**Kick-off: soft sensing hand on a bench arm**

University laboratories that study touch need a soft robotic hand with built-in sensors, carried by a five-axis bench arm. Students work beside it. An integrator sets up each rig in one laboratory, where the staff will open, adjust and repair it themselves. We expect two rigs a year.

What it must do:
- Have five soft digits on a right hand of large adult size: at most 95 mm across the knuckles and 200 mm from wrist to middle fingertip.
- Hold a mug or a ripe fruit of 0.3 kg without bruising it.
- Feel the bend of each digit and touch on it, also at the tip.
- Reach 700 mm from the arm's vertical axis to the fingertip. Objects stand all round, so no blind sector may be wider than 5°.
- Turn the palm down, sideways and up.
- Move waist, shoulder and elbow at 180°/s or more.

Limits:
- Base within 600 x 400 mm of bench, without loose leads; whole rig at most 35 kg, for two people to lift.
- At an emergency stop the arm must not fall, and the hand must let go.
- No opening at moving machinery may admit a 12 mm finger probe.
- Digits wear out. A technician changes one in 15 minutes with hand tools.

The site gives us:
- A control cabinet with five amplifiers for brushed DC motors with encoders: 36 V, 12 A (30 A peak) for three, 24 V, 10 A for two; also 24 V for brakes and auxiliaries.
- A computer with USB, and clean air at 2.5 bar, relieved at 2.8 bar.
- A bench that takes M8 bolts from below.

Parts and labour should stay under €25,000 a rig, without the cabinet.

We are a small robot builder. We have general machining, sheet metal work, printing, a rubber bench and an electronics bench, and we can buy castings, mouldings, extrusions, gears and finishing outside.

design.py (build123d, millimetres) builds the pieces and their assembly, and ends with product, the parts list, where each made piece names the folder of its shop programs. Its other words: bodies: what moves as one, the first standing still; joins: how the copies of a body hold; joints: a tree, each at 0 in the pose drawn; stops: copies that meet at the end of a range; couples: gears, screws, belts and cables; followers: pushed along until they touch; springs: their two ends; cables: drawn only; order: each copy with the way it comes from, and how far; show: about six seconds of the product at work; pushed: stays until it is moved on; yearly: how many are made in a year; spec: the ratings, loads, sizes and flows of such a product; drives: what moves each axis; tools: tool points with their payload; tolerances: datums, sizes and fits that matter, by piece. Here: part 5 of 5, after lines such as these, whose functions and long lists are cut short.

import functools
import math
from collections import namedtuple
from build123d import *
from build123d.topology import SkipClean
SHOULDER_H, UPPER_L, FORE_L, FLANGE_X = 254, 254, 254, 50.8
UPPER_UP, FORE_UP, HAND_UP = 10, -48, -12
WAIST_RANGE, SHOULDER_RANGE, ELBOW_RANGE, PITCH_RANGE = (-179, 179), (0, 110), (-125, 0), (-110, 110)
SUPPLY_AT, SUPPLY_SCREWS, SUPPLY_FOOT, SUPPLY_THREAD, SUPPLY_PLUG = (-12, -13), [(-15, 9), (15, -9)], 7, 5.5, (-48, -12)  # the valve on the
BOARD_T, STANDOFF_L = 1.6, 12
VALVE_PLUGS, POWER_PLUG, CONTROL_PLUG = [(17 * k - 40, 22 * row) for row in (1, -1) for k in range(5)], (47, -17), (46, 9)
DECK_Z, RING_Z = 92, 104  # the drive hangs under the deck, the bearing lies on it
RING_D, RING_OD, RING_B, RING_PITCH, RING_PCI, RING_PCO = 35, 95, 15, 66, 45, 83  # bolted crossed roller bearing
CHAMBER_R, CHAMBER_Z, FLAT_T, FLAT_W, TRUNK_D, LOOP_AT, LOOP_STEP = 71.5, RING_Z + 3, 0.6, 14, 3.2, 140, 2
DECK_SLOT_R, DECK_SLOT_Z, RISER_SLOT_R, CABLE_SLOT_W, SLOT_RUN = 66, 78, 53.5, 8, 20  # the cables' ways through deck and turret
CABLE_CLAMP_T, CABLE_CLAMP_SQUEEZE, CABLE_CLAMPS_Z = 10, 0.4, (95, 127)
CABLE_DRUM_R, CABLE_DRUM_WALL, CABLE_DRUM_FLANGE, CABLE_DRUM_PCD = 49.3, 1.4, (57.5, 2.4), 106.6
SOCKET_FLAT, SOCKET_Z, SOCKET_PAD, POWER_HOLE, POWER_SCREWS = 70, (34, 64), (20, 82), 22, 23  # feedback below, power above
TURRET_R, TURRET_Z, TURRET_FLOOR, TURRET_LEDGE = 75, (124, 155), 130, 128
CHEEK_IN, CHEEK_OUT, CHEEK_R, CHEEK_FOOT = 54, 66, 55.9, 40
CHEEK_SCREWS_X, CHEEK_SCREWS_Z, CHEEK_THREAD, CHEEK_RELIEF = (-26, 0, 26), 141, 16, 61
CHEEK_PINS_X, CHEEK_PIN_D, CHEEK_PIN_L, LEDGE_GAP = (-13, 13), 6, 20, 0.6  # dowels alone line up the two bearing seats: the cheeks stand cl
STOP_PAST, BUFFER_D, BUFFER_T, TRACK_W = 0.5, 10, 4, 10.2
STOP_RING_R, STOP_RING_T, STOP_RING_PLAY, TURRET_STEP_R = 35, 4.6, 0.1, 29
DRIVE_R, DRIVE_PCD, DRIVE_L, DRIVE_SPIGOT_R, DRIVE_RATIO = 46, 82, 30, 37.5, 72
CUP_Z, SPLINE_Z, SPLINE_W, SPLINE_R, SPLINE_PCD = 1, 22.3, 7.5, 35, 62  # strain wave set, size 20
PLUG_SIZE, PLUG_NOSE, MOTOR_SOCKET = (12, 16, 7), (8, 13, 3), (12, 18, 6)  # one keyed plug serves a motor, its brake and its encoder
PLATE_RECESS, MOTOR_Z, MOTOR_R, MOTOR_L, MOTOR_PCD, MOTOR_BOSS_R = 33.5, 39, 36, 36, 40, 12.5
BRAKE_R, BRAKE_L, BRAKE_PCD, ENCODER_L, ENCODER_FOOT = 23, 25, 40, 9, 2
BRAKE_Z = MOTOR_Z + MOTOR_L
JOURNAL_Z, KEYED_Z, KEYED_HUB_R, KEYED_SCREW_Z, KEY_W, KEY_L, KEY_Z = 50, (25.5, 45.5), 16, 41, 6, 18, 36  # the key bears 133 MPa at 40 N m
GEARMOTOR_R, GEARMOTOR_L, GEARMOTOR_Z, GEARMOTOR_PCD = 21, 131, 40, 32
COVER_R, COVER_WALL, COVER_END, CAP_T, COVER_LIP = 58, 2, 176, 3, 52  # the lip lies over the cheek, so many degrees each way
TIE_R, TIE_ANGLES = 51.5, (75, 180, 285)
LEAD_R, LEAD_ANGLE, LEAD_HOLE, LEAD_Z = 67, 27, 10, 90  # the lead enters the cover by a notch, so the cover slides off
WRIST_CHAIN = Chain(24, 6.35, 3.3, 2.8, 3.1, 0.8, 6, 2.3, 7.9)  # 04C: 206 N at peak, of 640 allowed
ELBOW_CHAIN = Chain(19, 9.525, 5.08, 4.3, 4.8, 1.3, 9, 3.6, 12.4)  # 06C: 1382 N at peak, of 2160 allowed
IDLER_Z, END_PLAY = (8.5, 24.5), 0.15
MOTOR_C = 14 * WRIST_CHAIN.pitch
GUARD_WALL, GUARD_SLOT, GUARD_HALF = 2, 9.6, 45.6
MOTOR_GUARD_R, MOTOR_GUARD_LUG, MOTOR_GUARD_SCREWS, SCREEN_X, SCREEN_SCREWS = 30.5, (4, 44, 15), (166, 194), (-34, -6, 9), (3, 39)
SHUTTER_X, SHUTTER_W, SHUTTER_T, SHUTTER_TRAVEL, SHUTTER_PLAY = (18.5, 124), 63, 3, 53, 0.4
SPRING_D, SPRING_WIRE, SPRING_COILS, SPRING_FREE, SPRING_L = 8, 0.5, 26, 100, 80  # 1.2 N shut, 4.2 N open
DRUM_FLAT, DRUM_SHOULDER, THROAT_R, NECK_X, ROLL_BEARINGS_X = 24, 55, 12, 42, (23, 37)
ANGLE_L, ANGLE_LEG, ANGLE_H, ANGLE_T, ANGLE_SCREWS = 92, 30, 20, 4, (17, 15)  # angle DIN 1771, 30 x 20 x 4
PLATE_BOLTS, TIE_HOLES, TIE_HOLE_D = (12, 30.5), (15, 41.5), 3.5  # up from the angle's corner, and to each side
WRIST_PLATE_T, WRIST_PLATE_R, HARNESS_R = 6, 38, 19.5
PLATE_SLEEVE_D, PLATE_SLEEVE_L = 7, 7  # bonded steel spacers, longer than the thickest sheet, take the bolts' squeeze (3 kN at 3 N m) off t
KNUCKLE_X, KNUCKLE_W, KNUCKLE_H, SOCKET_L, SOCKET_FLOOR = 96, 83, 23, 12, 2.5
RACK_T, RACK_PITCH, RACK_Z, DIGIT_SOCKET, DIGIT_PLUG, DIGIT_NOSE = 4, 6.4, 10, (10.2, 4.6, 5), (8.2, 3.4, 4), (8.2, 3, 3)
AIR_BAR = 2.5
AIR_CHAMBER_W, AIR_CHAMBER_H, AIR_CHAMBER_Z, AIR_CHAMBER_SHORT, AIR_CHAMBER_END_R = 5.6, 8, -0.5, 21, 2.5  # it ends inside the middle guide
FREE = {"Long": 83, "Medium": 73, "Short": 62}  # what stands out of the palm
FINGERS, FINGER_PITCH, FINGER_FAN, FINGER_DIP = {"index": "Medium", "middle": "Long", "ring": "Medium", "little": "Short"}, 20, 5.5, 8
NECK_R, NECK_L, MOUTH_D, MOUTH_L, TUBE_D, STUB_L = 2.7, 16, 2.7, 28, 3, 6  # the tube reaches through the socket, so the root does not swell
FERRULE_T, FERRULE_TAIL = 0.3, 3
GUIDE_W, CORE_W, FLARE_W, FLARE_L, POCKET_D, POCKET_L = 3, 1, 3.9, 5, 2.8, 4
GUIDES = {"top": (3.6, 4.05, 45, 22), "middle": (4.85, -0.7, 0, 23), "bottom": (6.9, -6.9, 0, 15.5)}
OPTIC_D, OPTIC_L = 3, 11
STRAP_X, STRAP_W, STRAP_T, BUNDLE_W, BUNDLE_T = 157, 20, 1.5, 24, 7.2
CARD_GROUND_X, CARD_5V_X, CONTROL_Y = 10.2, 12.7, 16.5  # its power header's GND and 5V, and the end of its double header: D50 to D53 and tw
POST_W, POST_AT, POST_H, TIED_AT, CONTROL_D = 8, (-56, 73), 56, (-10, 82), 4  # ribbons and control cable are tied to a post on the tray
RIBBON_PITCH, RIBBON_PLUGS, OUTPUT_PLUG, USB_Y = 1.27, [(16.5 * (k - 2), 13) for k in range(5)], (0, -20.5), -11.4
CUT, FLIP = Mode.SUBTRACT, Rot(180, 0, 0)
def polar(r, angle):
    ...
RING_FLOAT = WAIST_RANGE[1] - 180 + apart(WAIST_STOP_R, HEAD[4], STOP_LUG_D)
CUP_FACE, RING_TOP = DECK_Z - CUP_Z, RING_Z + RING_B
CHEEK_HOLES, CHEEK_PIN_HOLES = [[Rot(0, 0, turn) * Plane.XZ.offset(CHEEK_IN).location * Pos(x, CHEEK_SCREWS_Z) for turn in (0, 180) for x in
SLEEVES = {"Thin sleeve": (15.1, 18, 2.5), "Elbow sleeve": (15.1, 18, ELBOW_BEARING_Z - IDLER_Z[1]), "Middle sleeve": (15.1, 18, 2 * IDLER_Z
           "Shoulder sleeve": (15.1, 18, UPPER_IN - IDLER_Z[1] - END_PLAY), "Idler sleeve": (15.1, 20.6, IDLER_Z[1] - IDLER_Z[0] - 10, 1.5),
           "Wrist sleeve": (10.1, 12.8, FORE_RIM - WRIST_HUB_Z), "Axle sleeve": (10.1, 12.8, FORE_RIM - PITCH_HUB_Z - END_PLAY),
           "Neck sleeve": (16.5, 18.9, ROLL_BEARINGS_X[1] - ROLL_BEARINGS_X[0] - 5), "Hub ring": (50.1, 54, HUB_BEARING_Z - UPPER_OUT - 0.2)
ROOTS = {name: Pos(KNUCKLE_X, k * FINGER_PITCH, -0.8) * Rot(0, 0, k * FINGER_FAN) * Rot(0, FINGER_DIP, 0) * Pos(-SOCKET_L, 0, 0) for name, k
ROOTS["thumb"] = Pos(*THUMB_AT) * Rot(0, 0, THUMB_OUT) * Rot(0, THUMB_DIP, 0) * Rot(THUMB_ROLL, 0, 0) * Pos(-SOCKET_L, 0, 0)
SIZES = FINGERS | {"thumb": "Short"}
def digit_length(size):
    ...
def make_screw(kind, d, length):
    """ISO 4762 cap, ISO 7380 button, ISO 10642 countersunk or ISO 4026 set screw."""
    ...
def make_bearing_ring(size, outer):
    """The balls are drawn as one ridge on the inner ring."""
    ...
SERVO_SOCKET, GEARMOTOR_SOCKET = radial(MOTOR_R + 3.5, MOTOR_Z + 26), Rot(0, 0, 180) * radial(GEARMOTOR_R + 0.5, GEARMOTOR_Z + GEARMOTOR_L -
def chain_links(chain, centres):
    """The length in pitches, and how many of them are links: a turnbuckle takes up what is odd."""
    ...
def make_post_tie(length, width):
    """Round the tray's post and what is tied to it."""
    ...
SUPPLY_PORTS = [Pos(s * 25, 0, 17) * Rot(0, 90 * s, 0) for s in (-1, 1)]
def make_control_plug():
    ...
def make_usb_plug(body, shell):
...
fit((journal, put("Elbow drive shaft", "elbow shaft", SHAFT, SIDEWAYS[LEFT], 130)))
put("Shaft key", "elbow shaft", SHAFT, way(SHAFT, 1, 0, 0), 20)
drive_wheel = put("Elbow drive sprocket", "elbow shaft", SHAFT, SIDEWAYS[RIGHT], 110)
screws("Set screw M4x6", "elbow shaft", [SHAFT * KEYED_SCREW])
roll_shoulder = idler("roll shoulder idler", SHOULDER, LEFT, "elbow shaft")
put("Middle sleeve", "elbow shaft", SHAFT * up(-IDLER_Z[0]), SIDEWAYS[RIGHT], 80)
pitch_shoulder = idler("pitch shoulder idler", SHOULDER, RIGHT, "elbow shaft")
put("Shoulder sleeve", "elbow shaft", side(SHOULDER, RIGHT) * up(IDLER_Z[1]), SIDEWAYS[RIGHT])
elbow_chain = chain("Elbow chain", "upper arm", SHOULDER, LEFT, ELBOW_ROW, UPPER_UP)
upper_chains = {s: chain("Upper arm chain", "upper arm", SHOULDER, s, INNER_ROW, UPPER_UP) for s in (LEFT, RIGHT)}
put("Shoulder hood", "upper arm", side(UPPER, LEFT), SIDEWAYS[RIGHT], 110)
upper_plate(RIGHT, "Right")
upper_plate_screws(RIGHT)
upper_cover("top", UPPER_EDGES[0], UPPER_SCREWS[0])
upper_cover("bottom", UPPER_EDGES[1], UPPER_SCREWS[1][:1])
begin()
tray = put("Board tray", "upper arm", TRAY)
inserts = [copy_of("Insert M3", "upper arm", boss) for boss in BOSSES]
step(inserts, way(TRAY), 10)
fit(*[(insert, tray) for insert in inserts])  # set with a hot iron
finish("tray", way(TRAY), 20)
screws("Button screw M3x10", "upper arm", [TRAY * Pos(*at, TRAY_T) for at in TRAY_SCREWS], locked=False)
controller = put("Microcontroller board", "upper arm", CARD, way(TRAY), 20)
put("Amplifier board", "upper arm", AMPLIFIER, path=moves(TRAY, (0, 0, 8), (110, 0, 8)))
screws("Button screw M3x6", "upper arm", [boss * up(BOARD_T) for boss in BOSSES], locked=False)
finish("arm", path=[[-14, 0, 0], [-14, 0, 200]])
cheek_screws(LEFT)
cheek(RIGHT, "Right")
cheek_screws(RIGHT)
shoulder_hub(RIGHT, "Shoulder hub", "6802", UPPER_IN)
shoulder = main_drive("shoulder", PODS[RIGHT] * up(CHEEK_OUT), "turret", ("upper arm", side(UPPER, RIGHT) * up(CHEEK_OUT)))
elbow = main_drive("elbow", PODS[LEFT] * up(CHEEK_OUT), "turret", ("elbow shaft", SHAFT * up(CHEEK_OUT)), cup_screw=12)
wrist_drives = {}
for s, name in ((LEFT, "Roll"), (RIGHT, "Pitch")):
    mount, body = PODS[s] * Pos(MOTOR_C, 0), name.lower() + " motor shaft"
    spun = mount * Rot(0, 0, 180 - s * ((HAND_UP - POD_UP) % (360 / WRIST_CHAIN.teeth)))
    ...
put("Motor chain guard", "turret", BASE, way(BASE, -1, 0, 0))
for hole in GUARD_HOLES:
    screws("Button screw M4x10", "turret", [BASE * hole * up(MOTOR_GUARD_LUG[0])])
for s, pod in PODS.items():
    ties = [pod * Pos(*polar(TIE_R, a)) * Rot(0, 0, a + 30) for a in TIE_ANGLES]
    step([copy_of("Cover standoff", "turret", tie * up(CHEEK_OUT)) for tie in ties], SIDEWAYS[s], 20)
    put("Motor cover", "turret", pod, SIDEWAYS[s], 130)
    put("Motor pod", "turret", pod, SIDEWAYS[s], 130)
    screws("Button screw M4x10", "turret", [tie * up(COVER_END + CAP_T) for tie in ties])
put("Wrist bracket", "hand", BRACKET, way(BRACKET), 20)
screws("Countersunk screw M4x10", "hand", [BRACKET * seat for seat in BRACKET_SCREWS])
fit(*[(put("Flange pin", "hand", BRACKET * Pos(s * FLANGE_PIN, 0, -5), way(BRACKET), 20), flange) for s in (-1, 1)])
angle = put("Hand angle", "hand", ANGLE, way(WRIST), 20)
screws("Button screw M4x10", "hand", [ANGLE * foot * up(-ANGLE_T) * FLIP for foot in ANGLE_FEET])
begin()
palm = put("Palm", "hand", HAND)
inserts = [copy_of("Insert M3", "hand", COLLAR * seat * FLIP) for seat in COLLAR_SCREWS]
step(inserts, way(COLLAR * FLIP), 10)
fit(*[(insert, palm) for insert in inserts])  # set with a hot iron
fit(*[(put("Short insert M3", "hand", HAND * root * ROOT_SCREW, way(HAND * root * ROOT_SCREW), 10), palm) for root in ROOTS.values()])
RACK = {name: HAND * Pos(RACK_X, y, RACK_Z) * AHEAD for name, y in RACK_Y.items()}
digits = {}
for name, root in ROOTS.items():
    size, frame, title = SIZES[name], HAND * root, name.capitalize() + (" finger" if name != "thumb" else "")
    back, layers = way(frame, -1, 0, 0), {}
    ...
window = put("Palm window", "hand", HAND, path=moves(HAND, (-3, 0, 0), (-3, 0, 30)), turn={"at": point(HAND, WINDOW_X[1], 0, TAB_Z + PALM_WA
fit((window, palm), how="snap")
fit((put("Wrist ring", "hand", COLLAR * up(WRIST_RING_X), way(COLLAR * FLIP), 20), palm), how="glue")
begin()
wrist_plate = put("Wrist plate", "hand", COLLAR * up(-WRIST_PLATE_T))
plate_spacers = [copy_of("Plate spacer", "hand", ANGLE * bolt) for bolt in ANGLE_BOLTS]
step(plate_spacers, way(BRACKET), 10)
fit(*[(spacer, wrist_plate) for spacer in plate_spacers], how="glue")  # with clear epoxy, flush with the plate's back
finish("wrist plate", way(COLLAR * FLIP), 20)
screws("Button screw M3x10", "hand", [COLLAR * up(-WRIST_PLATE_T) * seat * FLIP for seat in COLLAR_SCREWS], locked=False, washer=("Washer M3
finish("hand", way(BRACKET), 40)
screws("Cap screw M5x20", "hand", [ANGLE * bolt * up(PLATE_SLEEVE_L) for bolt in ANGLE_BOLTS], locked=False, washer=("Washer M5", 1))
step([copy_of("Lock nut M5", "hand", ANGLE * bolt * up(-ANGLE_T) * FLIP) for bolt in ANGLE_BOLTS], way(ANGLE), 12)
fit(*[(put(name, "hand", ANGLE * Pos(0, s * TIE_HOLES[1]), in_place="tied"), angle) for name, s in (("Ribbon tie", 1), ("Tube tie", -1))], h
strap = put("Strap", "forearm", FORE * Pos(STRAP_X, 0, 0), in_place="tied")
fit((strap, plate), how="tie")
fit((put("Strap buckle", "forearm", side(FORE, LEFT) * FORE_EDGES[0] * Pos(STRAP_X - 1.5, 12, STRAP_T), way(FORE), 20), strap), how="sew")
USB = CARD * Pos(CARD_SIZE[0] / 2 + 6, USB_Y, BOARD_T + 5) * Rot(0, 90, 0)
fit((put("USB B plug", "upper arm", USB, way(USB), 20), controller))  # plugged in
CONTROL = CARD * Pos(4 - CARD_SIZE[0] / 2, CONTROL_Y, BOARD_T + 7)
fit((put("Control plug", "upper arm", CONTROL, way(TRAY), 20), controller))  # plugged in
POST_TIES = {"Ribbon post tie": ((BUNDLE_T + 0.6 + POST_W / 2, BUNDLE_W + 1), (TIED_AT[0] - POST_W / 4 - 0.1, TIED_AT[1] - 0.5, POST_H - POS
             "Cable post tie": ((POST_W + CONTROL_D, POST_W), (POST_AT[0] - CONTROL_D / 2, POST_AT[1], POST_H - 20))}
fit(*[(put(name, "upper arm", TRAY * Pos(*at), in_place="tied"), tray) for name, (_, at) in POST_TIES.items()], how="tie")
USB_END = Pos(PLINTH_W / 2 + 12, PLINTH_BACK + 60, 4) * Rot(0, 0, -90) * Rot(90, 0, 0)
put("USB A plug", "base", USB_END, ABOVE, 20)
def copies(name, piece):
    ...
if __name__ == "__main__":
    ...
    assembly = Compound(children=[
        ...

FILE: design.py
        *copies("USB B plug", make_usb_plug((11, 12), (7.24, 8.04, 8))),  # USB B plug
        *copies("Control plug", make_control_plug()),  # Control plug
        *copies("Ribbon post tie", make_post_tie(*POST_TIES["Ribbon post tie"][0])),  # Ribbon post tie
        *copies("Cable post tie", make_post_tie(*POST_TIES["Cable post tie"][0])),  # Cable post tie
        *copies("USB A plug", make_usb_plug((16, 8), (12, 4.5, 12))),  # USB A plug
        *copies("Bearing 6902 outer ring", make_bearing_ring("6902", outer=True)),  # Bearing 6902 outer ring
        *copies("Bearing 6902 inner ring", make_bearing_ring("6902", outer=False)),  # Bearing 6902 inner ring
        *copies("Bearing 6800 outer ring", make_bearing_ring("6800", outer=True)),  # Bearing 6800 outer ring
        *copies("Bearing 6800 inner ring", make_bearing_ring("6800", outer=False)),  # Bearing 6800 inner ring
        *copies("Bearing 6802 outer ring", make_bearing_ring("6802", outer=True)),  # Bearing 6802 outer ring
        *copies("Bearing 6802 inner ring", make_bearing_ring("6802", outer=False)),  # Bearing 6802 inner ring
        *copies("Bearing 6803 outer ring", make_bearing_ring("6803", outer=True)),  # Bearing 6803 outer ring
        *copies("Bearing 6803 inner ring", make_bearing_ring("6803", outer=False)),  # Bearing 6803 inner ring
        *copies("Bearing 6810 outer ring", make_bearing_ring("6810", outer=True)),  # Bearing 6810 outer ring
        *copies("Bearing 6810 inner ring", make_bearing_ring("6810", outer=False)),  # Bearing 6810 inner ring
        *copies("Bearing 6804 outer ring", make_bearing_ring("6804", outer=True)),  # Bearing 6804 outer ring
        *copies("Bearing 6804 inner ring", make_bearing_ring("6804", outer=False)),  # Bearing 6804 inner ring
        *copies("Cap screw M2x12", make_screw("Cap", 2, 12)),  # Cap screw M2x12
        *copies("Button screw M4x10 with thread lock", make_screw("Button", 4, 10)),  # Button screw M4x10 with thread lock
        *copies("Button screw M3x6", make_screw("Button", 3, 6)),  # Button screw M3x6
        *copies("Cap screw M4x20 with thread lock", make_screw("Cap", 4, 20)),  # Cap screw M4x20 with thread lock
        *copies("Cap screw M4x25 with thread lock", make_screw("Cap", 4, 25)),  # Cap screw M4x25 with thread lock
        *copies("Countersunk screw M3x8 with thread lock", make_screw("Countersunk", 3, 8)),  # Countersunk screw M3x8 with thread lock
        *copies("Cap screw M5x12 with thread lock", make_screw("Cap", 5, 12)),  # Cap screw M5x12 with thread lock
        *copies("Cap screw M5x50 with thread lock", make_screw("Cap", 5, 50)),  # Cap screw M5x50 with thread lock
        *copies("Set screw M4x5 with thread lock", make_screw("Set", 4, 5)),  # Set screw M4x5 with thread lock
        *copies("Cap screw M3x12 with thread lock", make_screw("Cap", 3, 12)),  # Cap screw M3x12 with thread lock
        *copies("Cap screw M3x16 with thread lock", make_screw("Cap", 3, 16)),  # Cap screw M3x16 with thread lock
        *copies("Countersunk screw M4x12 with thread lock", make_screw("Countersunk", 4, 12)),  # Countersunk screw M4x12 with thread lock
        *copies("Cap screw M3x8 with thread lock", make_screw("Cap", 3, 8)),  # Cap screw M3x8 with thread lock
        *copies("Cap screw M4x50 with thread lock", make_screw("Cap", 4, 50)),  # Cap screw M4x50 with thread lock
        *copies("Cap screw M5x16 with thread lock", make_screw("Cap", 5, 16)),  # Cap screw M5x16 with thread lock
        *copies("Cap screw M8x25 with thread lock", make_screw("Cap", 8, 25)),  # Cap screw M8x25 with thread lock
        *copies("Cap screw M6x16 with thread lock", make_screw("Cap", 6, 16)),  # Cap screw M6x16 with thread lock
        *copies("Button screw M4x14 with thread lock", make_screw("Button", 4, 14)),  # Button screw M4x14 with thread lock
        *copies("Countersunk screw M5x16 with thread lock", make_screw("Countersunk", 5, 16)),  # Countersunk screw M5x16 with thread lock
        *copies("Button screw M3x10", make_screw("Button", 3, 10)),  # Button screw M3x10
        *copies("Cap screw M3x30 with thread lock", make_screw("Cap", 3, 30)),  # Cap screw M3x30 with thread lock
        *copies("Set screw M4x6 with thread lock", make_screw("Set", 4, 6)),  # Set screw M4x6 with thread lock
        *copies("Countersunk screw M4x10 with thread lock", make_screw("Countersunk", 4, 10)),  # Countersunk screw M4x10 with thread lock
        *copies("Cap screw M5x20", make_screw("Cap", 5, 20)),  # Cap screw M5x20
    ])


# ---------------------------------------------------------------- the product

AL, HARD_AL = "aluminium 6061-T6", "aluminium 7075-T6"
BLACK, PALE = "black paint", "#d9dbe0 paint"
MADE = {
    ("steel DC01", "black paint"): ["Plinth shell", "Plinth bulkhead", "Plinth end", "Plinth door"],
    ("mild steel S235", BLACK): ["Plinth bar"],
    ("steel C45", "steel"): ["Cup ring"],
    (AL, BLACK): ["Foot", "Base column", "Turret", "Left cheek", "Right cheek", "Wrist housing", "Wrist cap"],
    (AL, PALE): [f"{hand} {piece}" for hand in ("Left", "Right") for piece in ("upper arm plate", "forearm plate")],
    (AL, "aluminium"): ["Manifold", "Drive housing", "Motor plate", "Wrist motor mount", "Motor cover", "Upper arm spacer", "Forearm spacer",
                        "Upper arm tension bar", "Forearm tension bar", "Hand angle", *SLEEVES],
    (HARD_AL, "aluminium"): ["Shoulder hub", "Hollow hub", "Idler sprocket", "Motor sprocket", "Roll sprocket", "Pitch sprocket", "Elbow drive sprocket", "Elbow sprocket"],
    ("stainless steel 303", "stainless steel"): ["Elbow axle", "Wrist axle"],
    ("alloy steel 42CrMo4", "blackened steel"): ["Tool flange", "Elbow drive shaft", "Stop ring"],
    ("aluminium 5052-H32", BLACK): ["Upper arm top cover", "Upper arm bottom cover", "Forearm top cover", "Forearm bottom cover", "Wrist bracket"],
    ("acrylic", "clear"): ["Wrist plate", "Wrist ring"],
    ("PA12", "black plastic"): ["Motor pod", "Board tray", "Cable drum", "Chain shoe", "Chain screen", "Motor chain guard", "Shoulder hood", "Elbow hood",
                                "Loop guide", "Elbow shutter", "Shutter track"],
    ("spring steel", "steel"): ["Shutter spring"],
    ("rubber NBR", "black rubber"): ["Cable clamp"],
    ("PA12", "#a9b4dc plastic"): ["Palm", "Tip plate"],
    ("PETG", "clear"): ["Palm window"],
    ("FR4", "green plastic"): ["Valve board", "Amplifier board"],
}
pieces = {name: {"folder": name.lower().replace(" ", "_"), "material": material, "finish": finish} for (material, finish), names in MADE.items() for name in names}


def soft(name, folder, material, finish, grade):
    pieces[name] = {"folder": folder, "material": material, "finish": finish, "grade": grade}


for name, size in SIZES.items():
    soft(digits[name]["digit"].rsplit("-", 1)[0], size.lower() + "_digit", "silicone", "#f0d3dc translucent rubber", "platinum silicone, Shore 00-30")
soft("Inlet bung", "inlet_bung", "silicone", "#f0d3dc translucent rubber", "platinum silicone, Shore 00-30")
soft("Sleeve cap", "sleeve_cap", "fabric", "#e8b9c2 fabric", "woven nylon")
for size in FREE:
    soft(f"{size} digit sleeve", f"{size.lower()}_sleeve", "fabric", "#e8b9c2 fabric", "woven nylon")
    soft(f"{size} digit spacer", f"{size.lower()}_spacer", "silicone", "#f0d3dc translucent rubber", "platinum silicone, Shore 00-30")
    for guide in GUIDES:
        soft(f"{size} {guide} guide", f"{size.lower()}_{guide}_guide", "silicone", "#c4564e rubber", "opaque silicone, Shore 28 A")
        soft(f"{size} {guide} guide lid", f"{size.lower()}_{guide}_lid", "silicone", "#c4564e rubber", "opaque silicone, Shore 28 A")
        soft(f"{size} {guide} guide core", f"{size.lower()}_{guide}_core", "rubber", "clear", "clear polyurethane rubber, Shore 20 A")


def tapped(d, seats, depth, male=False):
    pitch = {3: 0.5, 4: 0.7, 5: 0.8, 10: 1, 12: 1, 16: 1}[d]
    return [{"male": male, "d": d, "pitch": pitch, "from": point(seat), "to": point(seat, 0, 0, -depth)} for seat in seats]


def bought(names, what, finish, grams, threads=None, **words):
    for name in [names] if isinstance(names, str) else names:
        pieces[name] = {"bought": what, "finish": finish, "grams": grams} | ({"threads": threads} if threads else {}) | words


PLATE_SCREW = "Countersunk screw M5x16 with thread lock"  # bright, in the pale side plates
STANDARDS = {"Cap": "ISO4762", "Button": "ISO7380", "Countersunk": "ISO10642", "Set": "ISO4026"}
for name in places:
    kind, *rest = name.split()
    if rest[:1] == ["screw"]:
        pieces[name] = {"bought": f"{STANDARDS[kind]} {rest[1]}", "finish": "stainless steel" if kind == "Button" or name == PLATE_SCREW else "blackened steel"}  # the black ones are class 12.9
    elif kind == "Bearing":
        pieces[name] = {"bought": "thin section bearing 50 x 65 x 7, sealed" if rest[0] == "6810" else "BEARING " + rest[0], "finish": "steel"}
pieces |= {name: {"bought": code} for name, code in (("Flange pin", "ISO2338 3x10"), ("Elbow dowel", "ISO2338 5x12"), ("Insert M3", "INSERT M3x5"), ("Clinch nut M3", "CLINCH M3"), ("Washer M3", "ISO7089 M3"), ("Washer M5", "ISO7089 M5"),
                                                     ("Cheek dowel", "ISO2338 6x20"), ("Stop pin", "ISO2338 8x16"), ("Pitch stop pin", "ISO2338 5x16"), ("Insert M5", "INSERT M5x7"), ("Short insert M3", "INSERT M3x3"),
                                                     ("Cheek O-ring", "ORING 63x1"), ("Plate O-ring", "ORING 73x1"), ("Lock nut M5", "ISO7040 M5"), ("Cable gland", "GLAND M12"), ("Gland nut", "ISO4035 M12x1.5"))}
REDUCER, RING = "strain wave gear set, size 20, 72:1", "crossed roller bearing 35 x 95 x 15, bolted, sealed"
bought("Circular spline", REDUCER, "steel", 130)
bought("Flexspline", REDUCER, "steel", 56)
bought("Wave generator", REDUCER, "steel", 84)
bought("Waist bearing outer ring", RING, "steel", 360)
bought("Waist bearing inner ring", RING, "steel", 260, tapped(4, circle_of(up(RING_B), RING_PCI, 8, 22.5), RING_B))
SERVO_HOLES = tapped(4, circle_of(up(MOTOR_Z) * FLIP, MOTOR_PCD, 4), 7.5) + tapped(3, circle_of(up(BRAKE_Z), BRAKE_PCD, 3), 7.5)
SERVO = "DC servo motor 36 V 4 A 0.3 N m 2600 rpm, suppressed, long tail shaft"
bought("Arm motor case", SERVO, "black paint", 560, SERVO_HOLES)
bought("Arm motor rotor", SERVO, "steel", 260, tapped(4, [up(SPLINE_Z + 0.2) * FLIP], 10.8))
bought("Brake body", "spring-applied brake 24 V 7 W 0.5 N m", "blackened steel", 177)
bought("Brake rotor", "spring-applied brake 24 V 7 W 0.5 N m", "steel", 13)
bought("Encoder body", "incremental encoder 5 V 1000 lines, with index", "black plastic", 14)
bought("Encoder disc", "incremental encoder 5 V 1000 lines, with index", "stainless steel", 3)
for name, what in (("Pitch", "DC planetary gear motor 24 V 2 A 110 rpm 2.7 N m, suppressed, with indexed encoder and brake"), ("Roll", "DC planetary gear motor 24 V 2 A 200 rpm 1.5 N m, suppressed, with indexed encoder and brake")):
    bought(name + " motor case", what, "steel", 700, tapped(4, circle_of(up(GEARMOTOR_Z) * FLIP, GEARMOTOR_PCD, 4, 45), 8))
    bought(name + " motor shaft", what, "steel", 12)
bought("Mitre gear", "mitre gear, module 1, 24 teeth, bore 10, hub turned to 17 and drilled across", "blackened steel", 18)
bought("Spring pin", "spring pin ISO 8752 3x16", "blackened steel", 0.5)
for name, size, kind, centres, grams in (("Motor", "04C", WRIST_CHAIN, MOTOR_C, 0.95), ("Upper arm", "04C", WRIST_CHAIN, UPPER_L, 0.95), ("Forearm", "04C", WRIST_CHAIN, FORE_L, 0.95), ("Elbow", "06C", ELBOW_CHAIN, UPPER_L, 3.1)):
    total, links = chain_links(kind, centres)
    bought(name + " chain", f"roller chain {size}-1, {links} pitches" + ", with a turnbuckle" * (links < total), "blackened steel", round(grams * total))
bought("Shaft key", f"parallel key DIN 6885 A {KEY_W}x{KEY_W}x{KEY_L}", "steel", 4.7)
bought("Shaft seal", "shaft seal 12 x 19 x 3, NBR", "black rubber", 1.5, material="rubber NBR")
bought("Buffer", "polyurethane pad 10 x 4, 90 Shore A", "#c98a2b rubber", 0.4, material="TPU")
bought("Pitch buffer", "polyurethane sleeve 5 x 8 x 6, 90 Shore A", "#c98a2b rubber", 0.2, material="TPU")
bought("Dog bush", "steel spacer 8 x 4.3 x 4", "zinc steel", 1.1)
bought("Generator washer", "washer ISO 7093 M4", "zinc steel", 0.8)
bought("Arm socket", "circular panel socket M16, keyed, 19 poles, 1 A", "nickel", 25, tapped(16, [Pos()], 8, male=True))
bought("Motor power socket", "circular flange socket, shell 14, keyed, 12 poles, 13 A", "black plastic", 22)
bought("Motor plug", "latching hybrid plug, keyed, 2 poles 13 A and 8 poles 1 A", "black plastic", 3)
bought("Control plug", "latching header plug, keyed, 2 x 3 poles", "black plastic", 1)
bought("Digit socket", "ribbon socket, keyed, 2 x 6 poles, pitch 1.27, 1 A", "black plastic", 0.3)
bought("Digit plug", "crimp plug, keyed, 2 x 6 poles, pitch 1.27, 1 A", "black plastic", 0.3)
bought("Hole plug", "ribbed hole plug 20", "#b9bcc4 plastic", 1, material="LDPE")
bought("Fill valve", "miniature solenoid valve 2/2, normally closed, to 4 bar, 24 V 1 W", "black plastic", 12)
bought("Vent valve", "miniature solenoid valve 2/2, normally open, to 4 bar, 24 V 1 W", "black plastic", 12)
bought("Supply valve", "solenoid valve 2/2, normally closed, orifice 3, to 4 bar, 24 V 4 W, with push-in ports for tube 6", "black plastic", 90)
bought("Supply fitting", "push-in fitting M10x1 for tube 6", "nickel", 12, tapped(10, [Pos()], 8, male=True))
bought("Outlet fitting", "push-in fitting M5 for tube 3", "nickel", 3, tapped(5, [Pos()], 4, male=True))
bought("Board spacer", "hexagon spacer M3 x 12, female", "brass", 2, tapped(3, [up(STANDOFF_L)], STANDOFF_L))
bought("Gallery plug", "socket plug DIN 906 M10x1", "brass", 4.5, tapped(10, [Pos()], 8, male=True))
bought("Cover standoff", f"hexagon standoff M4 x {COVER_END - CHEEK_OUT}, male and female", "aluminium", 13, tapped(4, [up(COVER_END - CHEEK_OUT)], 10) + tapped(4, [Pos()], 8, male=True))
bought("Microcontroller board", "microcontroller board 5 V, 16 analogue inputs, USB B", "#14607a plastic", 37)
bought("USB B plug", "USB B plug", "#d8d4d0 plastic", 8)
bought("USB A plug", "USB A plug, 5 V 0.5 A", "#d8d4d0 plastic", 8)
bought("Air inlet", "bulkhead push-in union M12x1 for tube 6", "nickel", 16, tapped(12, [Pos()], 18, male=True))

bought("Power socket", "DC panel socket M12x1, 24 V 2 A", "black plastic", 6, tapped(12, [Pos()], 18, male=True))
bought("Panel nut", "thin nut M12x1", "nickel", 1.4, tapped(12, [up(3)], 3))
bought("Strap", "webbing strap 20 mm", "#d9e27a fabric", 9, material="fabric")
bought(["Ribbon tie", "Tube tie"], "nylon cable tie 2.5 wide, drawn round a flat bundle", "red plastic", 0.3, material="PA6")
bought(list(POST_TIES), "nylon cable tie 2.5 wide, drawn round a post", "black plastic", 0.3, material="PA6")
bought("Strap buckle", "ladder buckle 20 mm", "black plastic", 1, material="acetal (POM)")
bought("LED", "infrared LED 3 mm, 860 nm, 1.4 V 10 mA 0.014 W, leads sleeved", "black plastic", 0.2)
bought("Photodiode", "photodiode 3 mm, leads sleeved", "black plastic", 0.2)
bought("Air tube", "polyurethane tube 3 x 1.8", "#5f86d8 plastic", 0.1)
bought("Inlet clamp", "stepped crimp ferrule 7 to 3, 19 long", "stainless steel", 1)
bought("Plate spacer", f"steel spacer {PLATE_SLEEVE_D} x 5.3 x {PLATE_SLEEVE_L}", "zinc steel", 0.9)

# -- axes
ACROSS = [-1, 0, 0]  # a positive angle lifts the link
joints, couples, drives = [], [], []


def hinge(name, on, moves, frame, axis, span=None, **words):
    joints.append({"name": name, "type": "hinge", "on": on, "moves": moves, "at": point(frame), "axis": axis} | ({"range": span} if span else {}) | words)


def follower(body, on, frame, axis, drive, between, **words):
    hinge(body, on, body, frame, axis)
    couples.append({"follows": body, "drive": drive, "between": between} | words)


hinge("waist", "base", "turret", BASE * up(RING_Z + RING_B / 2), ABOVE, list(WAIST_RANGE))
hinge("stop ring", "turret", "stop ring", BASE * up(RING_TOP + STOP_RING_T / 2), ABOVE, [s * round(RING_FLOAT + STOP_PAST, 1) for s in (-1, 1)])
hinge("shoulder", "turret", "upper arm", SHOULDER, ACROSS, [angle - UPPER_UP for angle in SHOULDER_RANGE])
hinge("elbow", "upper arm", "forearm", ELBOW, ACROSS, [angle + UPPER_UP - FORE_UP for angle in ELBOW_RANGE])
hinge("pitch", "forearm", "wrist", WRIST, ACROSS, [angle + FORE_UP - HAND_UP for angle in PITCH_RANGE])
hinge("roll", "wrist", "hand", ROLL * up(sum(ROLL_BEARINGS_X) / 2), way(ROLL), [-180, 180])
joints.append({"name": "shutter", "type": "slide", "on": "forearm", "moves": "shutter", "at": point(SHUTTER_SPRING), "axis": way(SHUTTER_SPRING), "range": [0, SHUTTER_TRAVEL]})
hinge("loop guide", "base", "loop guide", BASE * up(CHAMBER_Z), ABOVE)
couples.append({"follows": "loop guide", "drive": "waist", "ratio": round((CABLE_DRUM_R + 2 * FLAT_T) / (CABLE_DRUM_R + CHAMBER_R), 2), "cable": True})
follower("elbow shaft", "upper arm", SHOULDER, ACROSS, "elbow", [drive_wheel, elbow_wheel], belt=elbow_chain)
for name, unit, on, drive, axis in (("waist", waist, "base", "waist", ABOVE), ("shoulder", shoulder, "turret", "shoulder", ACROSS), ("elbow", elbow, "turret", "elbow shaft", ACROSS)):
    follower(name + " rotor", on, unit["frame"] * up(MOTOR_Z), axis, drive, [unit["generator"], unit["cup"]], ratio=-DRIVE_RATIO, unit=True)
    drives.append({"joint": name, "by": [unit["case"], unit["shaft"]], "rated": 17, "peak": 40, "speed": 210, "brake": True} | ({"with": "shoulder"} if name == "elbow" else {}))
follower("wrist axle", "wrist", WRIST, ACROSS, "roll", [axle_gear, roll_gear], ratio=-1)
for s, name, last, wheels, rated, speed in ((RIGHT, "pitch", "pitch", (pitch_wheel, pitch_elbow, pitch_shoulder), 2.5, 550), (LEFT, "roll", "wrist axle", (roll_wheel, roll_elbow, roll_shoulder), 1.3, 1100)):
    unit = wrist_drives[s]
    follower(name + " elbow idler", "forearm", side(ELBOW, s) * up(sum(IDLER_Z) / 2), ACROSS, last, [wheels[1], wheels[0]], belt=fore_chains[s])
    follower(name + " shoulder idler", "upper arm", side(SHOULDER, s) * up(sum(IDLER_Z) / 2), ACROSS, name + " elbow idler", [wheels[2], wheels[1]], belt=unit["second"])
    follower(name + " motor shaft", "turret", unit["frame"] * up(GEARMOTOR_Z), ACROSS, name + " shoulder idler", [unit["wheel"], wheels[2]], belt=unit["first"])
    drives.append({"joint": name, "by": [unit["case"], unit["shaft"]], "rated": rated, "peak": 2 * rated, "speed": speed, "brake": True, "with": "elbow" if s == RIGHT else "pitch"})
for name, digit in digits.items():
    bend = digit["frame"] * Pos(SOCKET_L + 0.52 * FREE[SIZES[name]], 0, -1.5)
    span = [0, 120 if name == "thumb" else 180]
    hinge(name, "hand", name, bend, way(bend, 0, 1, 0), span, flexes=digit["digit"])
    drives.append({"joint": name, "by": [digit["tube"], digit["digit"]], "rated": 0.08, "peak": 0.12, "speed": 180})
    # Sleeve and guides are cast in and flex with the digit: the fingertip carries their far ends, and the palm holds their roots back by the same angle
    for body, (copy, driver, holder) in digit["layers"].items():
        hinge(body, name, body, bend, way(bend, 0, -1, 0), span, flexes=copy)
        couples.append({"follows": body, "drive": driver, "ratio": 1, "between": [copy, holder]})

# Supply rails, each fused at its source, and what each feeds; no mains enters the robot
#   36 V, 12 A and 30 A peak, from the arm's controller through the motor power socket (13 A a pole): waist, shoulder and elbow motors, each on its own servo amplifier (4 A, 9 A peak).
#   24 V, 10 A, the same way: pitch and roll motors on their servo amplifiers (2 A, 4 A peak).
#   24 V, 2 A, a rail of its own, the same way: five brakes (0.3 A each) on the controller's brake output.
#   5 V, 0.4 A, through the smaller arm socket: five encoders, which return to the controller's counters.
#   One high-flex PTFE flat cable (22 x AWG 30, seven cores a motor pole) and one keyed plug serve each motor with its brake and encoder; its fixed runs are rolled up in sleeving.
#   Homing: the servo loops close at full current before the brakes open. Each axis is jogged until its two ticks line up (within 2 degrees),
#   and the controller takes the nearest index pulse for zero; these lie 5 degrees apart on the main axes. No axis meets a stop.
#   24 V, 2 A, from the controller's switched output through the power socket: the valve board, whose ten transistors switch the valves (1 W each) by twin leads.
#   The supply valve (4 W) is wired straight to that rail on the board, so it is open whenever the rail is live.
#   5 V, 0.5 A, from the USB lead: microcontroller board, amplifier board, by one ribbon of twelve wires and one keyed plug a digit.
#   Air, 2.5 bar, from the bench's filter, regulator and relief valve (2.8 bar) through the air inlet: supply valve, manifold, fill valves, tubes, digits. Short fills give less.
#   The stop button, on the controller, cuts the 36 V and all 24 V rails: brakes close, supply and fill valves shut, vent valves open.
cables = []
RAINBOW = ["#7a4a2b", "#d5281b", "#f07f1a", "#f2d422", "#2f9e44", "#2b62c9", "#7d3fa8", "#8d8f94", "#f2f2f2", "#1c1c1c"]


def via(body, frame, at, heading):
    return [body, point(frame, *at), way(frame, *heading)]


def cable(d, finish, *through):
    cables.append({"d": d, "finish": finish, "through": list(through)})


def run(frame, at, heading, across):
    """A place on a bundle's way: x along it, z across its ribbons, y from layer to layer."""
    heading, across = Vector(heading).normalized(), Vector(across)
    return frame * Plane(at, heading, across - heading * across.dot(heading)).location


WORLD, AFT = Pos(), (-1, 0, 0)
TIED_X, TIED_Z = -WRIST_PLATE_T, ANGLE_H - WRIST_PLATE_R
# the ribbons hang in one loop of 400 for the wrist's whole range, and in another of 360 for the elbow's: with the arm straight, strap and post lie 317 apart
BUNDLE = [("hand", run(HAND, (-1, 5, -3), AFT, ABOVE)), ("hand", run(HAND, (-15, 21, -5), (-0.1, 1, 0), ABOVE)), ("hand", run(HAND, (TIED_X - 4, TIE_HOLES[1], TIED_Z + BUNDLE_W / 2), (0, 1, 0), ABOVE)),
          ("hand", run(HAND, (-28, 60, -14), (-0.9, 0, -0.4), ABOVE)), ("forearm", run(WORLD, (42, -455, 136), (-0.5, 1, -0.5), ABOVE)), ("forearm", run(WORLD, (-6, -355, 88), (-0.3, 1, 0.3), (0.7, -0.1, 0.6))),
          *[("forearm", run(FORE, (x, 0, -fore_half(x) - BUNDLE_T / 2), AFT, (0, 1, 0))) for x in (STRAP_X + STRAP_W, STRAP_X - STRAP_W)],
          ("forearm", run(WORLD, (-12, -275, 275), (-0.15, 0.25, -1), (1, 0, 0))), ("upper arm", run(WORLD, (-24, -205, 165), (0, 1, 0), (1, 0, -0.3))),
          ("upper arm", run(WORLD, (-18, -128, 208), (0.1, 0.6, 1), (0.8, 0.5, -0.4))),
          ("upper arm", run(TRAY, (*TIED_AT, POST_H - POST_W / 2), BELOW, (0, -1, 0)))]
THUMB_LOOP = [run(HAND, (37, 2, -2), (1, -1, 0), ABOVE), run(HAND, (49, 5, 2), (0.2, 1, 0.6), ABOVE)]
for k, (name, digit) in enumerate(digits.items()):
    frame, layer = digit["frame"], 2 - (k + 1) % 5  # the thumb's ribbon lies on the inside of the turn
    leads = [(y, z + apart) for y, z in sorted((s * y, z) for y, z, _, _ in GUIDES.values() for s in (-1, 1)) for apart in (-1.1, 1.1)]
    y = ROOTS[name].position.Y
    gather = [run(HAND, (45, 0.6 * y - 2, 11), (-1, -y / 90 - 0.1, 0), (0, -1, 1))] if name in FINGERS else THUMB_LOOP
    for wire, lead in enumerate(leads[::-1]):
        across = (wire - 5.5) * RIBBON_PITCH
        pole = (wire // 2 - 2.5) * RIBBON_PITCH, (wire % 2 - 0.5) * RIBBON_PITCH
        pin = Vector(RIBBON_PLUGS[2 + layer]) + (RIBBON_PITCH * (-1) ** wire, RIBBON_PITCH * (wire - wire % 2 - 5), BOARD_T)
        colour = RAINBOW[(wire + 2 * k) % 10] + " plastic"
        cable(1.1, colour, *[via("hand", frame, (x, *lead), AFT) for x in (POCKET_L - FLARE_L - OPTIC_L, -NECK_L - FERRULE_TAIL)], *[via("hand", place, (0, 0, across), (1, 0, 0)) for place in gather],
              via("hand", RACK[name], (*pole, DIGIT_PLUG[2]), BELOW))
        cable(1.1, colour, via("hand", RACK[name], (*pole, -DIGIT_SOCKET[2]), BELOW),
              *[via(body, place, (0, -1.5 * layer, across + 2 * layer), (1, 0, 0)) for body, place in BUNDLE], via("upper arm", AMPLIFIER, tuple(pin), BELOW))
    high, spread = TIED_Z + 3.1 * ((k + 1) % 5 + 0.55), 3.4 * layer  # 1600 from the tie to the plinth: the loop on the bench lets the hand go anywhere
    cable(TUBE_D, "#5f86d8 plastic", via("hand", frame, (-NECK_L - STUB_L, 0, 0), AFT), via("hand", HAND, *(((30, 0.3 * y - 5, -9), (-1, -0.2, 0)) if name in FINGERS else ((18, 5, -5), (-1, -0.9, -1.2)))),
          via("hand", HAND, (-1, -6, high + 3), AFT), via("hand", HAND, (-13, -22, high), (0, -1, 0)), via("hand", HAND, (TIED_X - 2, -TIE_HOLES[1], high), (0, -1, 0)), via("hand", HAND, (-18, -70, high - 26), (-0.3, -0.7, -1)),
          via("base", WORLD, (-120, -498 + spread, 86 - spread), (-1, 0.3, -0.5)), via("base", WORLD, (-262, -440 + spread, 32 - spread), (-1, 0.45, -0.3)), via("base", WORLD, (-500, -370 + spread, 2), (-1, 0.35, 0)),
          via("base", WORLD, (-850 + spread, -220, 2), (0, 1, 0)), via("base", WORLD, (-450, -80 - 2 * spread, 8), (1, 0.3, 0.03)), via("base", OUTLETS[2 - layer], (0, 0, 15), BELOW))
cable(6, "#5f86d8 plastic", via("base", INLETS[0], (0, 0, -18), BELOW), via("base", WORLD, (-203, -108, 30.5), (1, 1, 0)), via("base", SUPPLY * SUPPLY_PORTS[0], (0, 0, 0), BELOW))
cable(6, "#5f86d8 plastic", via("base", SUPPLY * SUPPLY_PORTS[1], (0, 0, 0), ABOVE), via("base", WORLD, (-186, 30, 32), (0, 1, 0)), via("base", WORLD, (-204, 49, 30), AFT), via("base", GALLERY[0], (0, 0, 15), BELOW))
for s, colour in ((-1, "red"), (1, "black")):
    cable(1.2, colour + " plastic", via("base", SUPPLY, (1.25 * s, 11, 42), (0, 1, 0)), via("base", WORLD, (-188, 20, 54 + s), (0, 1, 0)), via("base", DRIVER, (SUPPLY_PLUG[0] + 1.25 * s, SUPPLY_PLUG[1], BOARD_T), BELOW))
cable(3, "black rubber", via("base", INLETS[1], (0, 0, -18), BELOW), via("base", WORLD, (-205, 125, 30), (0, 1, 0.5)), via("base", DRIVER, (*POWER_PLUG, BOARD_T), BELOW))
for k, (valve, plug) in enumerate(zip(VALVES, VALVE_PLUGS)):
    for s, colour in ((-1, "red"), (1, "black")):
        cable(1.2, colour + " plastic", via("base", valve, (1.25 * s, 0, 32), ABOVE), via("base", WORLD, (-205 + 1.5 * k, 28, 92 + s), (0, 1, 0)), via("base", DRIVER, (plug[0] + 1.25 * s, plug[1], BOARD_T), BELOW))
TIED_CABLE = POST_AT[0] - (POST_W + CONTROL_D) / 2, POST_AT[1]
cable(CONTROL_D, "black rubber", via("upper arm", CONTROL, (0, -3.8, 5), (0, -1, 0)), via("upper arm", TRAY, (TIED_CABLE[0] + 2, TIED_CABLE[1] + 16, 17), (-0.3, -1, 0)), via("upper arm", TRAY, (*TIED_CABLE, POST_H - 22), ABOVE),
      via("upper arm", TRAY, (*TIED_CABLE, POST_H), ABOVE), via("base", WORLD, (-105, -160, 130), (-0.1, 0, -1)),
      via("base", WORLD, (-165, -160, 2), AFT), via("base", WORLD, (-340, -140, 2), (-1, 0.6, 0)), via("base", WORLD, (-385, -20, 25), (0.2, 1, 0.6)), via("base", GLAND, (0, 0, 22), BELOW), via("base", GLAND, (0, 0, -10), BELOW),
      via("base", WORLD, (-195, 100, 80), (0, 1, 0)), via("base", DRIVER, (*CONTROL_PLUG, BOARD_T), BELOW))
for k, (d, colour, pin, lane, x) in enumerate(((3.5, "grey", -3, -38, -34), (1.2, "black", 7, -25, CARD_GROUND_X), (1.2, "red", 9, -22, CARD_5V_X))):  # fifteen signals, ground and 5 V
    cable(d, colour + " plastic", via("upper arm", AMPLIFIER, (OUTPUT_PLUG[0] + pin * RIBBON_PITCH, OUTPUT_PLUG[1] - RIBBON_PITCH, BOARD_T), ABOVE), via("upper arm", AMPLIFIER, (-22, -19, 19 + 2.5 * k), AFT),
          via("upper arm", AMPLIFIER, (-44, 8, 14 + 2.5 * k), (0, 1, 0)), via("upper arm", CARD, (lane, 0, 17), ((x - lane) / 20, 1, 0)), via("upper arm", CARD, (x, 24, BOARD_T + 7), (0, 0.3, -1)))
# the USB lead is 1500 long: its slack for the waist's whole turn lies behind the plinth
cable(4.5, "#d8d4d0 plastic", via("upper arm", USB, (0, 0, 32), ABOVE), via("upper arm", WORLD, (150, -125, 293), (1, 0, -0.8)), via("base", WORLD, (199, -118, 242), (0.8, 0.2, -1)), via("base", WORLD, (239, -90, 183), (0.45, 0.7, -1)),
      via("base", WORLD, (256, -40, 131), (0.15, 1, -0.85)), via("base", WORLD, (262, 110, 25), (0, 1, -0.5)), via("base", WORLD, (265, 170, 3), (0, 1, 0)), via("base", WORLD, (235, 200, 3), AFT),
      via("base", WORLD, (-155, 200, 3), AFT), via("base", WORLD, (-195, 240, 3), (0, 1, 0)), via("base", WORLD, (-155, 280, 3), (1, 0, 0)), via("base", USB_END, (0, 0, 32), BELOW))


def around(body, r, angle, z, sense=1, rise=0):
    return via(body, BASE, (*polar(r, angle), z), (*polar(1, angle + 90 * sense), rise))


def servo_leads(body, frame):
    """From the motor's socket on to its brake and encoder; gives where the cable meets the plug."""
    for r, level in ((BRAKE_R, BRAKE_L / 2), (15, BRAKE_L + 6)):
        cable(2, "black rubber", via(body, frame * SERVO_SOCKET, (-MOTOR_SOCKET[0] / 2, 0, -1.5), AFT), via(body, frame, (MOTOR_R + 2, 0, BRAKE_Z - 1), ABOVE), via(body, frame, (r, 0, BRAKE_Z + level), AFT))
    return via(body, frame * SERVO_SOCKET, (PLUG_SIZE[0] / 2, 0, PLUG_SIZE[2] / 2), AFT)


# each cable is drawn from the power socket; its encoder cores part there and go on to the arm socket as one bundle
cable(TRUNK_D, "black rubber", via("base", SOCKETS[1], (0, 6, -11), (0, 0.5, -1)), via("base", BASE, (-52, 16, 52), (0.3, 0.3, -1)), servo_leads("base", waist["frame"]))
cable(4, "grey plastic", via("base", SOCKETS[0], (0, 0, -6), BELOW), via("base", BASE, (-49, 0, sum(SOCKET_Z) / 2 - 2), ABOVE), via("base", SOCKETS[1], (-6, 0, -11), ABOVE))
for k, (s, main) in enumerate((s, main) for s in (LEFT, RIGHT) for main in (True, False)):
    lane, row, pod = 1.8 if main else -1.8, k // 2, PODS[s]
    radius = pod * Rot(0, 0, -s * LEAD_ANGLE)
    z, layer, bend = CHAMBER_Z + 0.3 + FLAT_W / 2, (k - 1.5) * FLAT_T, LOOP_AT + (3 - k) * LOOP_STEP
    wall_r, drum_r = CHAMBER_R - 2 * FLAT_T - layer, CABLE_DRUM_R + 2 * FLAT_T + layer
    unrolled = via("base", BASE, (6 - 3.6 * k, -DECK_SLOT_R, DECK_Z), (0.2, 0, 1))
    rolled = via("turret", BASE, (RISER_SLOT_R + lane, 6 * row - 3, TURRET_Z[1] - 2), (0, 0.1 * s, 1))
    cable(TRUNK_D, "black rubber", via("base", SOCKETS[1], (4 * row, lane - 4, -11), (0, -0.6, -1)), around("base", 51.5 + lane, 203, SOCKET_Z[1] + 5 * row), around("base", 57, 240, 71 + 3.5 * k, rise=0.25), unrolled)
    apex = via("loop guide", BASE * Rot(0, 0, bend), ((wall_r + drum_r) / 2, (wall_r - drum_r) / 2, z), AFT)
    cable(FLAT_T, "grey plastic", unrolled, via("base", CABLE_CLAMPS[0], (3 - 2 * k, layer, CABLE_CLAMP_T), ABOVE),  # folded at 45 degrees beyond each clamp
          *[around("base", wall_r, angle, z) for angle in (282, *range(bend + 160, bend + 361, 25))], apex)
    cable(FLAT_T, "grey plastic", apex, *[around("turret", drum_r, angle, z, -1) for angle in (*range(bend, 30, -25), 12)],
          *[via("turret", CABLE_CLAMPS[1], (0, -layer, level), ABOVE) for level in (0, CABLE_CLAMP_T)], rolled)
    trunk = [rolled,
             via("turret", BASE, (30 + lane, 34 * s, TURRET_Z[1] + 11 + lane), (-0.8, s, 0)), via("turret", BASE, (SCREEN_X[1] + 1, s * (GUARD_HALF + CHEEK_IN) / 2, TURRET_Z[1] + 12 + lane), (-1, 0, 0.2)),
             via("turret", radius, (LEAD_R + 11 - lane, -s * lane, GUARD_HALF - 1), AFT), via("turret", radius, (LEAD_R, -s * lane, CHEEK_IN + 2), ABOVE), via("turret", radius, (LEAD_R, -s * lane, CHEEK_OUT + 4), ABOVE)]
    if main:
        cable(TRUNK_D, "black rubber", *trunk, via("turret", radius, (COVER_R, 0, LEAD_Z - 6), (-1, 0, 0.8)), via("turret", radius, (TIE_R, 0, LEAD_Z + 10), (0, 0.3 * s, 1)), servo_leads("turret", pod * up(CHEEK_OUT)))
    else:
        cable(TRUNK_D, "black rubber", *trunk, via("turret", pod, (COVER_R + 3.5, -s * 18, 120), (0, 0.4 * s, 1)),
              via("turret", pod * Pos(MOTOR_C, 0) * GEARMOTOR_SOCKET, (PLUG_SIZE[0] / 2, 0, PLUG_SIZE[2] / 2), AFT))


def dowel_hole(at):
    """A cheek's two dowels are both round, so their holes are placed closely."""
    return {"at": at, "d": CHEEK_PIN_D, "size": "H7", "position": 0.02}


FIST = {name: 62 if name == "thumb" else 80 for name in digits}

product = {
    "name": "Soft optoelectronic robot hand on a five-axis bench arm",
    "yearly": 2,
    "pieces": pieces,
    "bodies": bodies,
    "joins": joins,
    "joints": joints,
    "couples": couples,
    "followers": [{"joint": "stop ring", "between": [stop_ring, dog], "pushed": True}, {"joint": "shutter", "between": [shutter, elbow_hood], "toward": -1}],
    "stops": [{"joint": "shutter", "at": end, "between": [shutter, track]} for end in (0, SHUTTER_TRAVEL)],
    "springs": [{"copy": shutter_spring, "from": ["shutter", point(SHUTTER_SPRING)], "to": ["forearm", point(SHUTTER_SPRING, 0, 0, SPRING_L)]}],
    "drives": drives,
    "tools": [{"on": palm, "at": point(HAND, KNUCKLE_X, 0, -40), "payload_kg": 0.3}],  # a mug or a fruit in the soft digits; the arm itself takes 1 kg at its flange
    "cables": cables,
    "order": order[0],
    "tolerances": {"Turret": {"features": [dowel_hole(point(hole, 0, 0, -CHEEK_PIN_L / 4)) for hole in CHEEK_PIN_HOLES]},
                   **{name: {"features": [dowel_hole([x, s * (SHOULDER_H - CHEEK_SCREWS_Z), CHEEK_IN + CHEEK_PIN_L / 4]) for x in CHEEK_PINS_X]} for name, s in (("Right cheek", 1), ("Left cheek", -1))},
                   "together": [["Tool flange", "Wrist bracket"], ["Left forearm plate", "Elbow sprocket"]]},  # their dowel holes are reamed with the two screwed together
    "show": [{"move": {"waist": -12, "shoulder": -4, "pitch": 6}, "seconds": 0.9},
             {"move": dict.fromkeys(FINGERS, 30), "seconds": 0.6},
             {"move": {"waist": 25, "shoulder": 32, "elbow": -5, "pitch": -15, "roll": 90} | dict.fromkeys(FINGERS, 0), "seconds": 1.5},
             {"move": FIST, "seconds": 0.8},
             {"move": {"elbow": -22, "pitch": -5}, "seconds": 0.5},
             {"move": {"elbow": 5, "pitch": -20}, "seconds": 0.6},
             {"move": dict.fromkeys(("waist", "shoulder", "elbow", "pitch", "roll", *FIST), 0), "seconds": 1.5}],
    "spec": {"grams": 28000, "volts": 36,
             "flows": [{"of": "air", "bar": AIR_BAR, "in": point(d["frame"], 1 - NECK_L - STUB_L, 0, 0), "out": point(d["frame"], digit_length(SIZES[n]) - AIR_CHAMBER_SHORT - 2, 0, 0), "bore": 1} for n, d in digits.items()]},
}
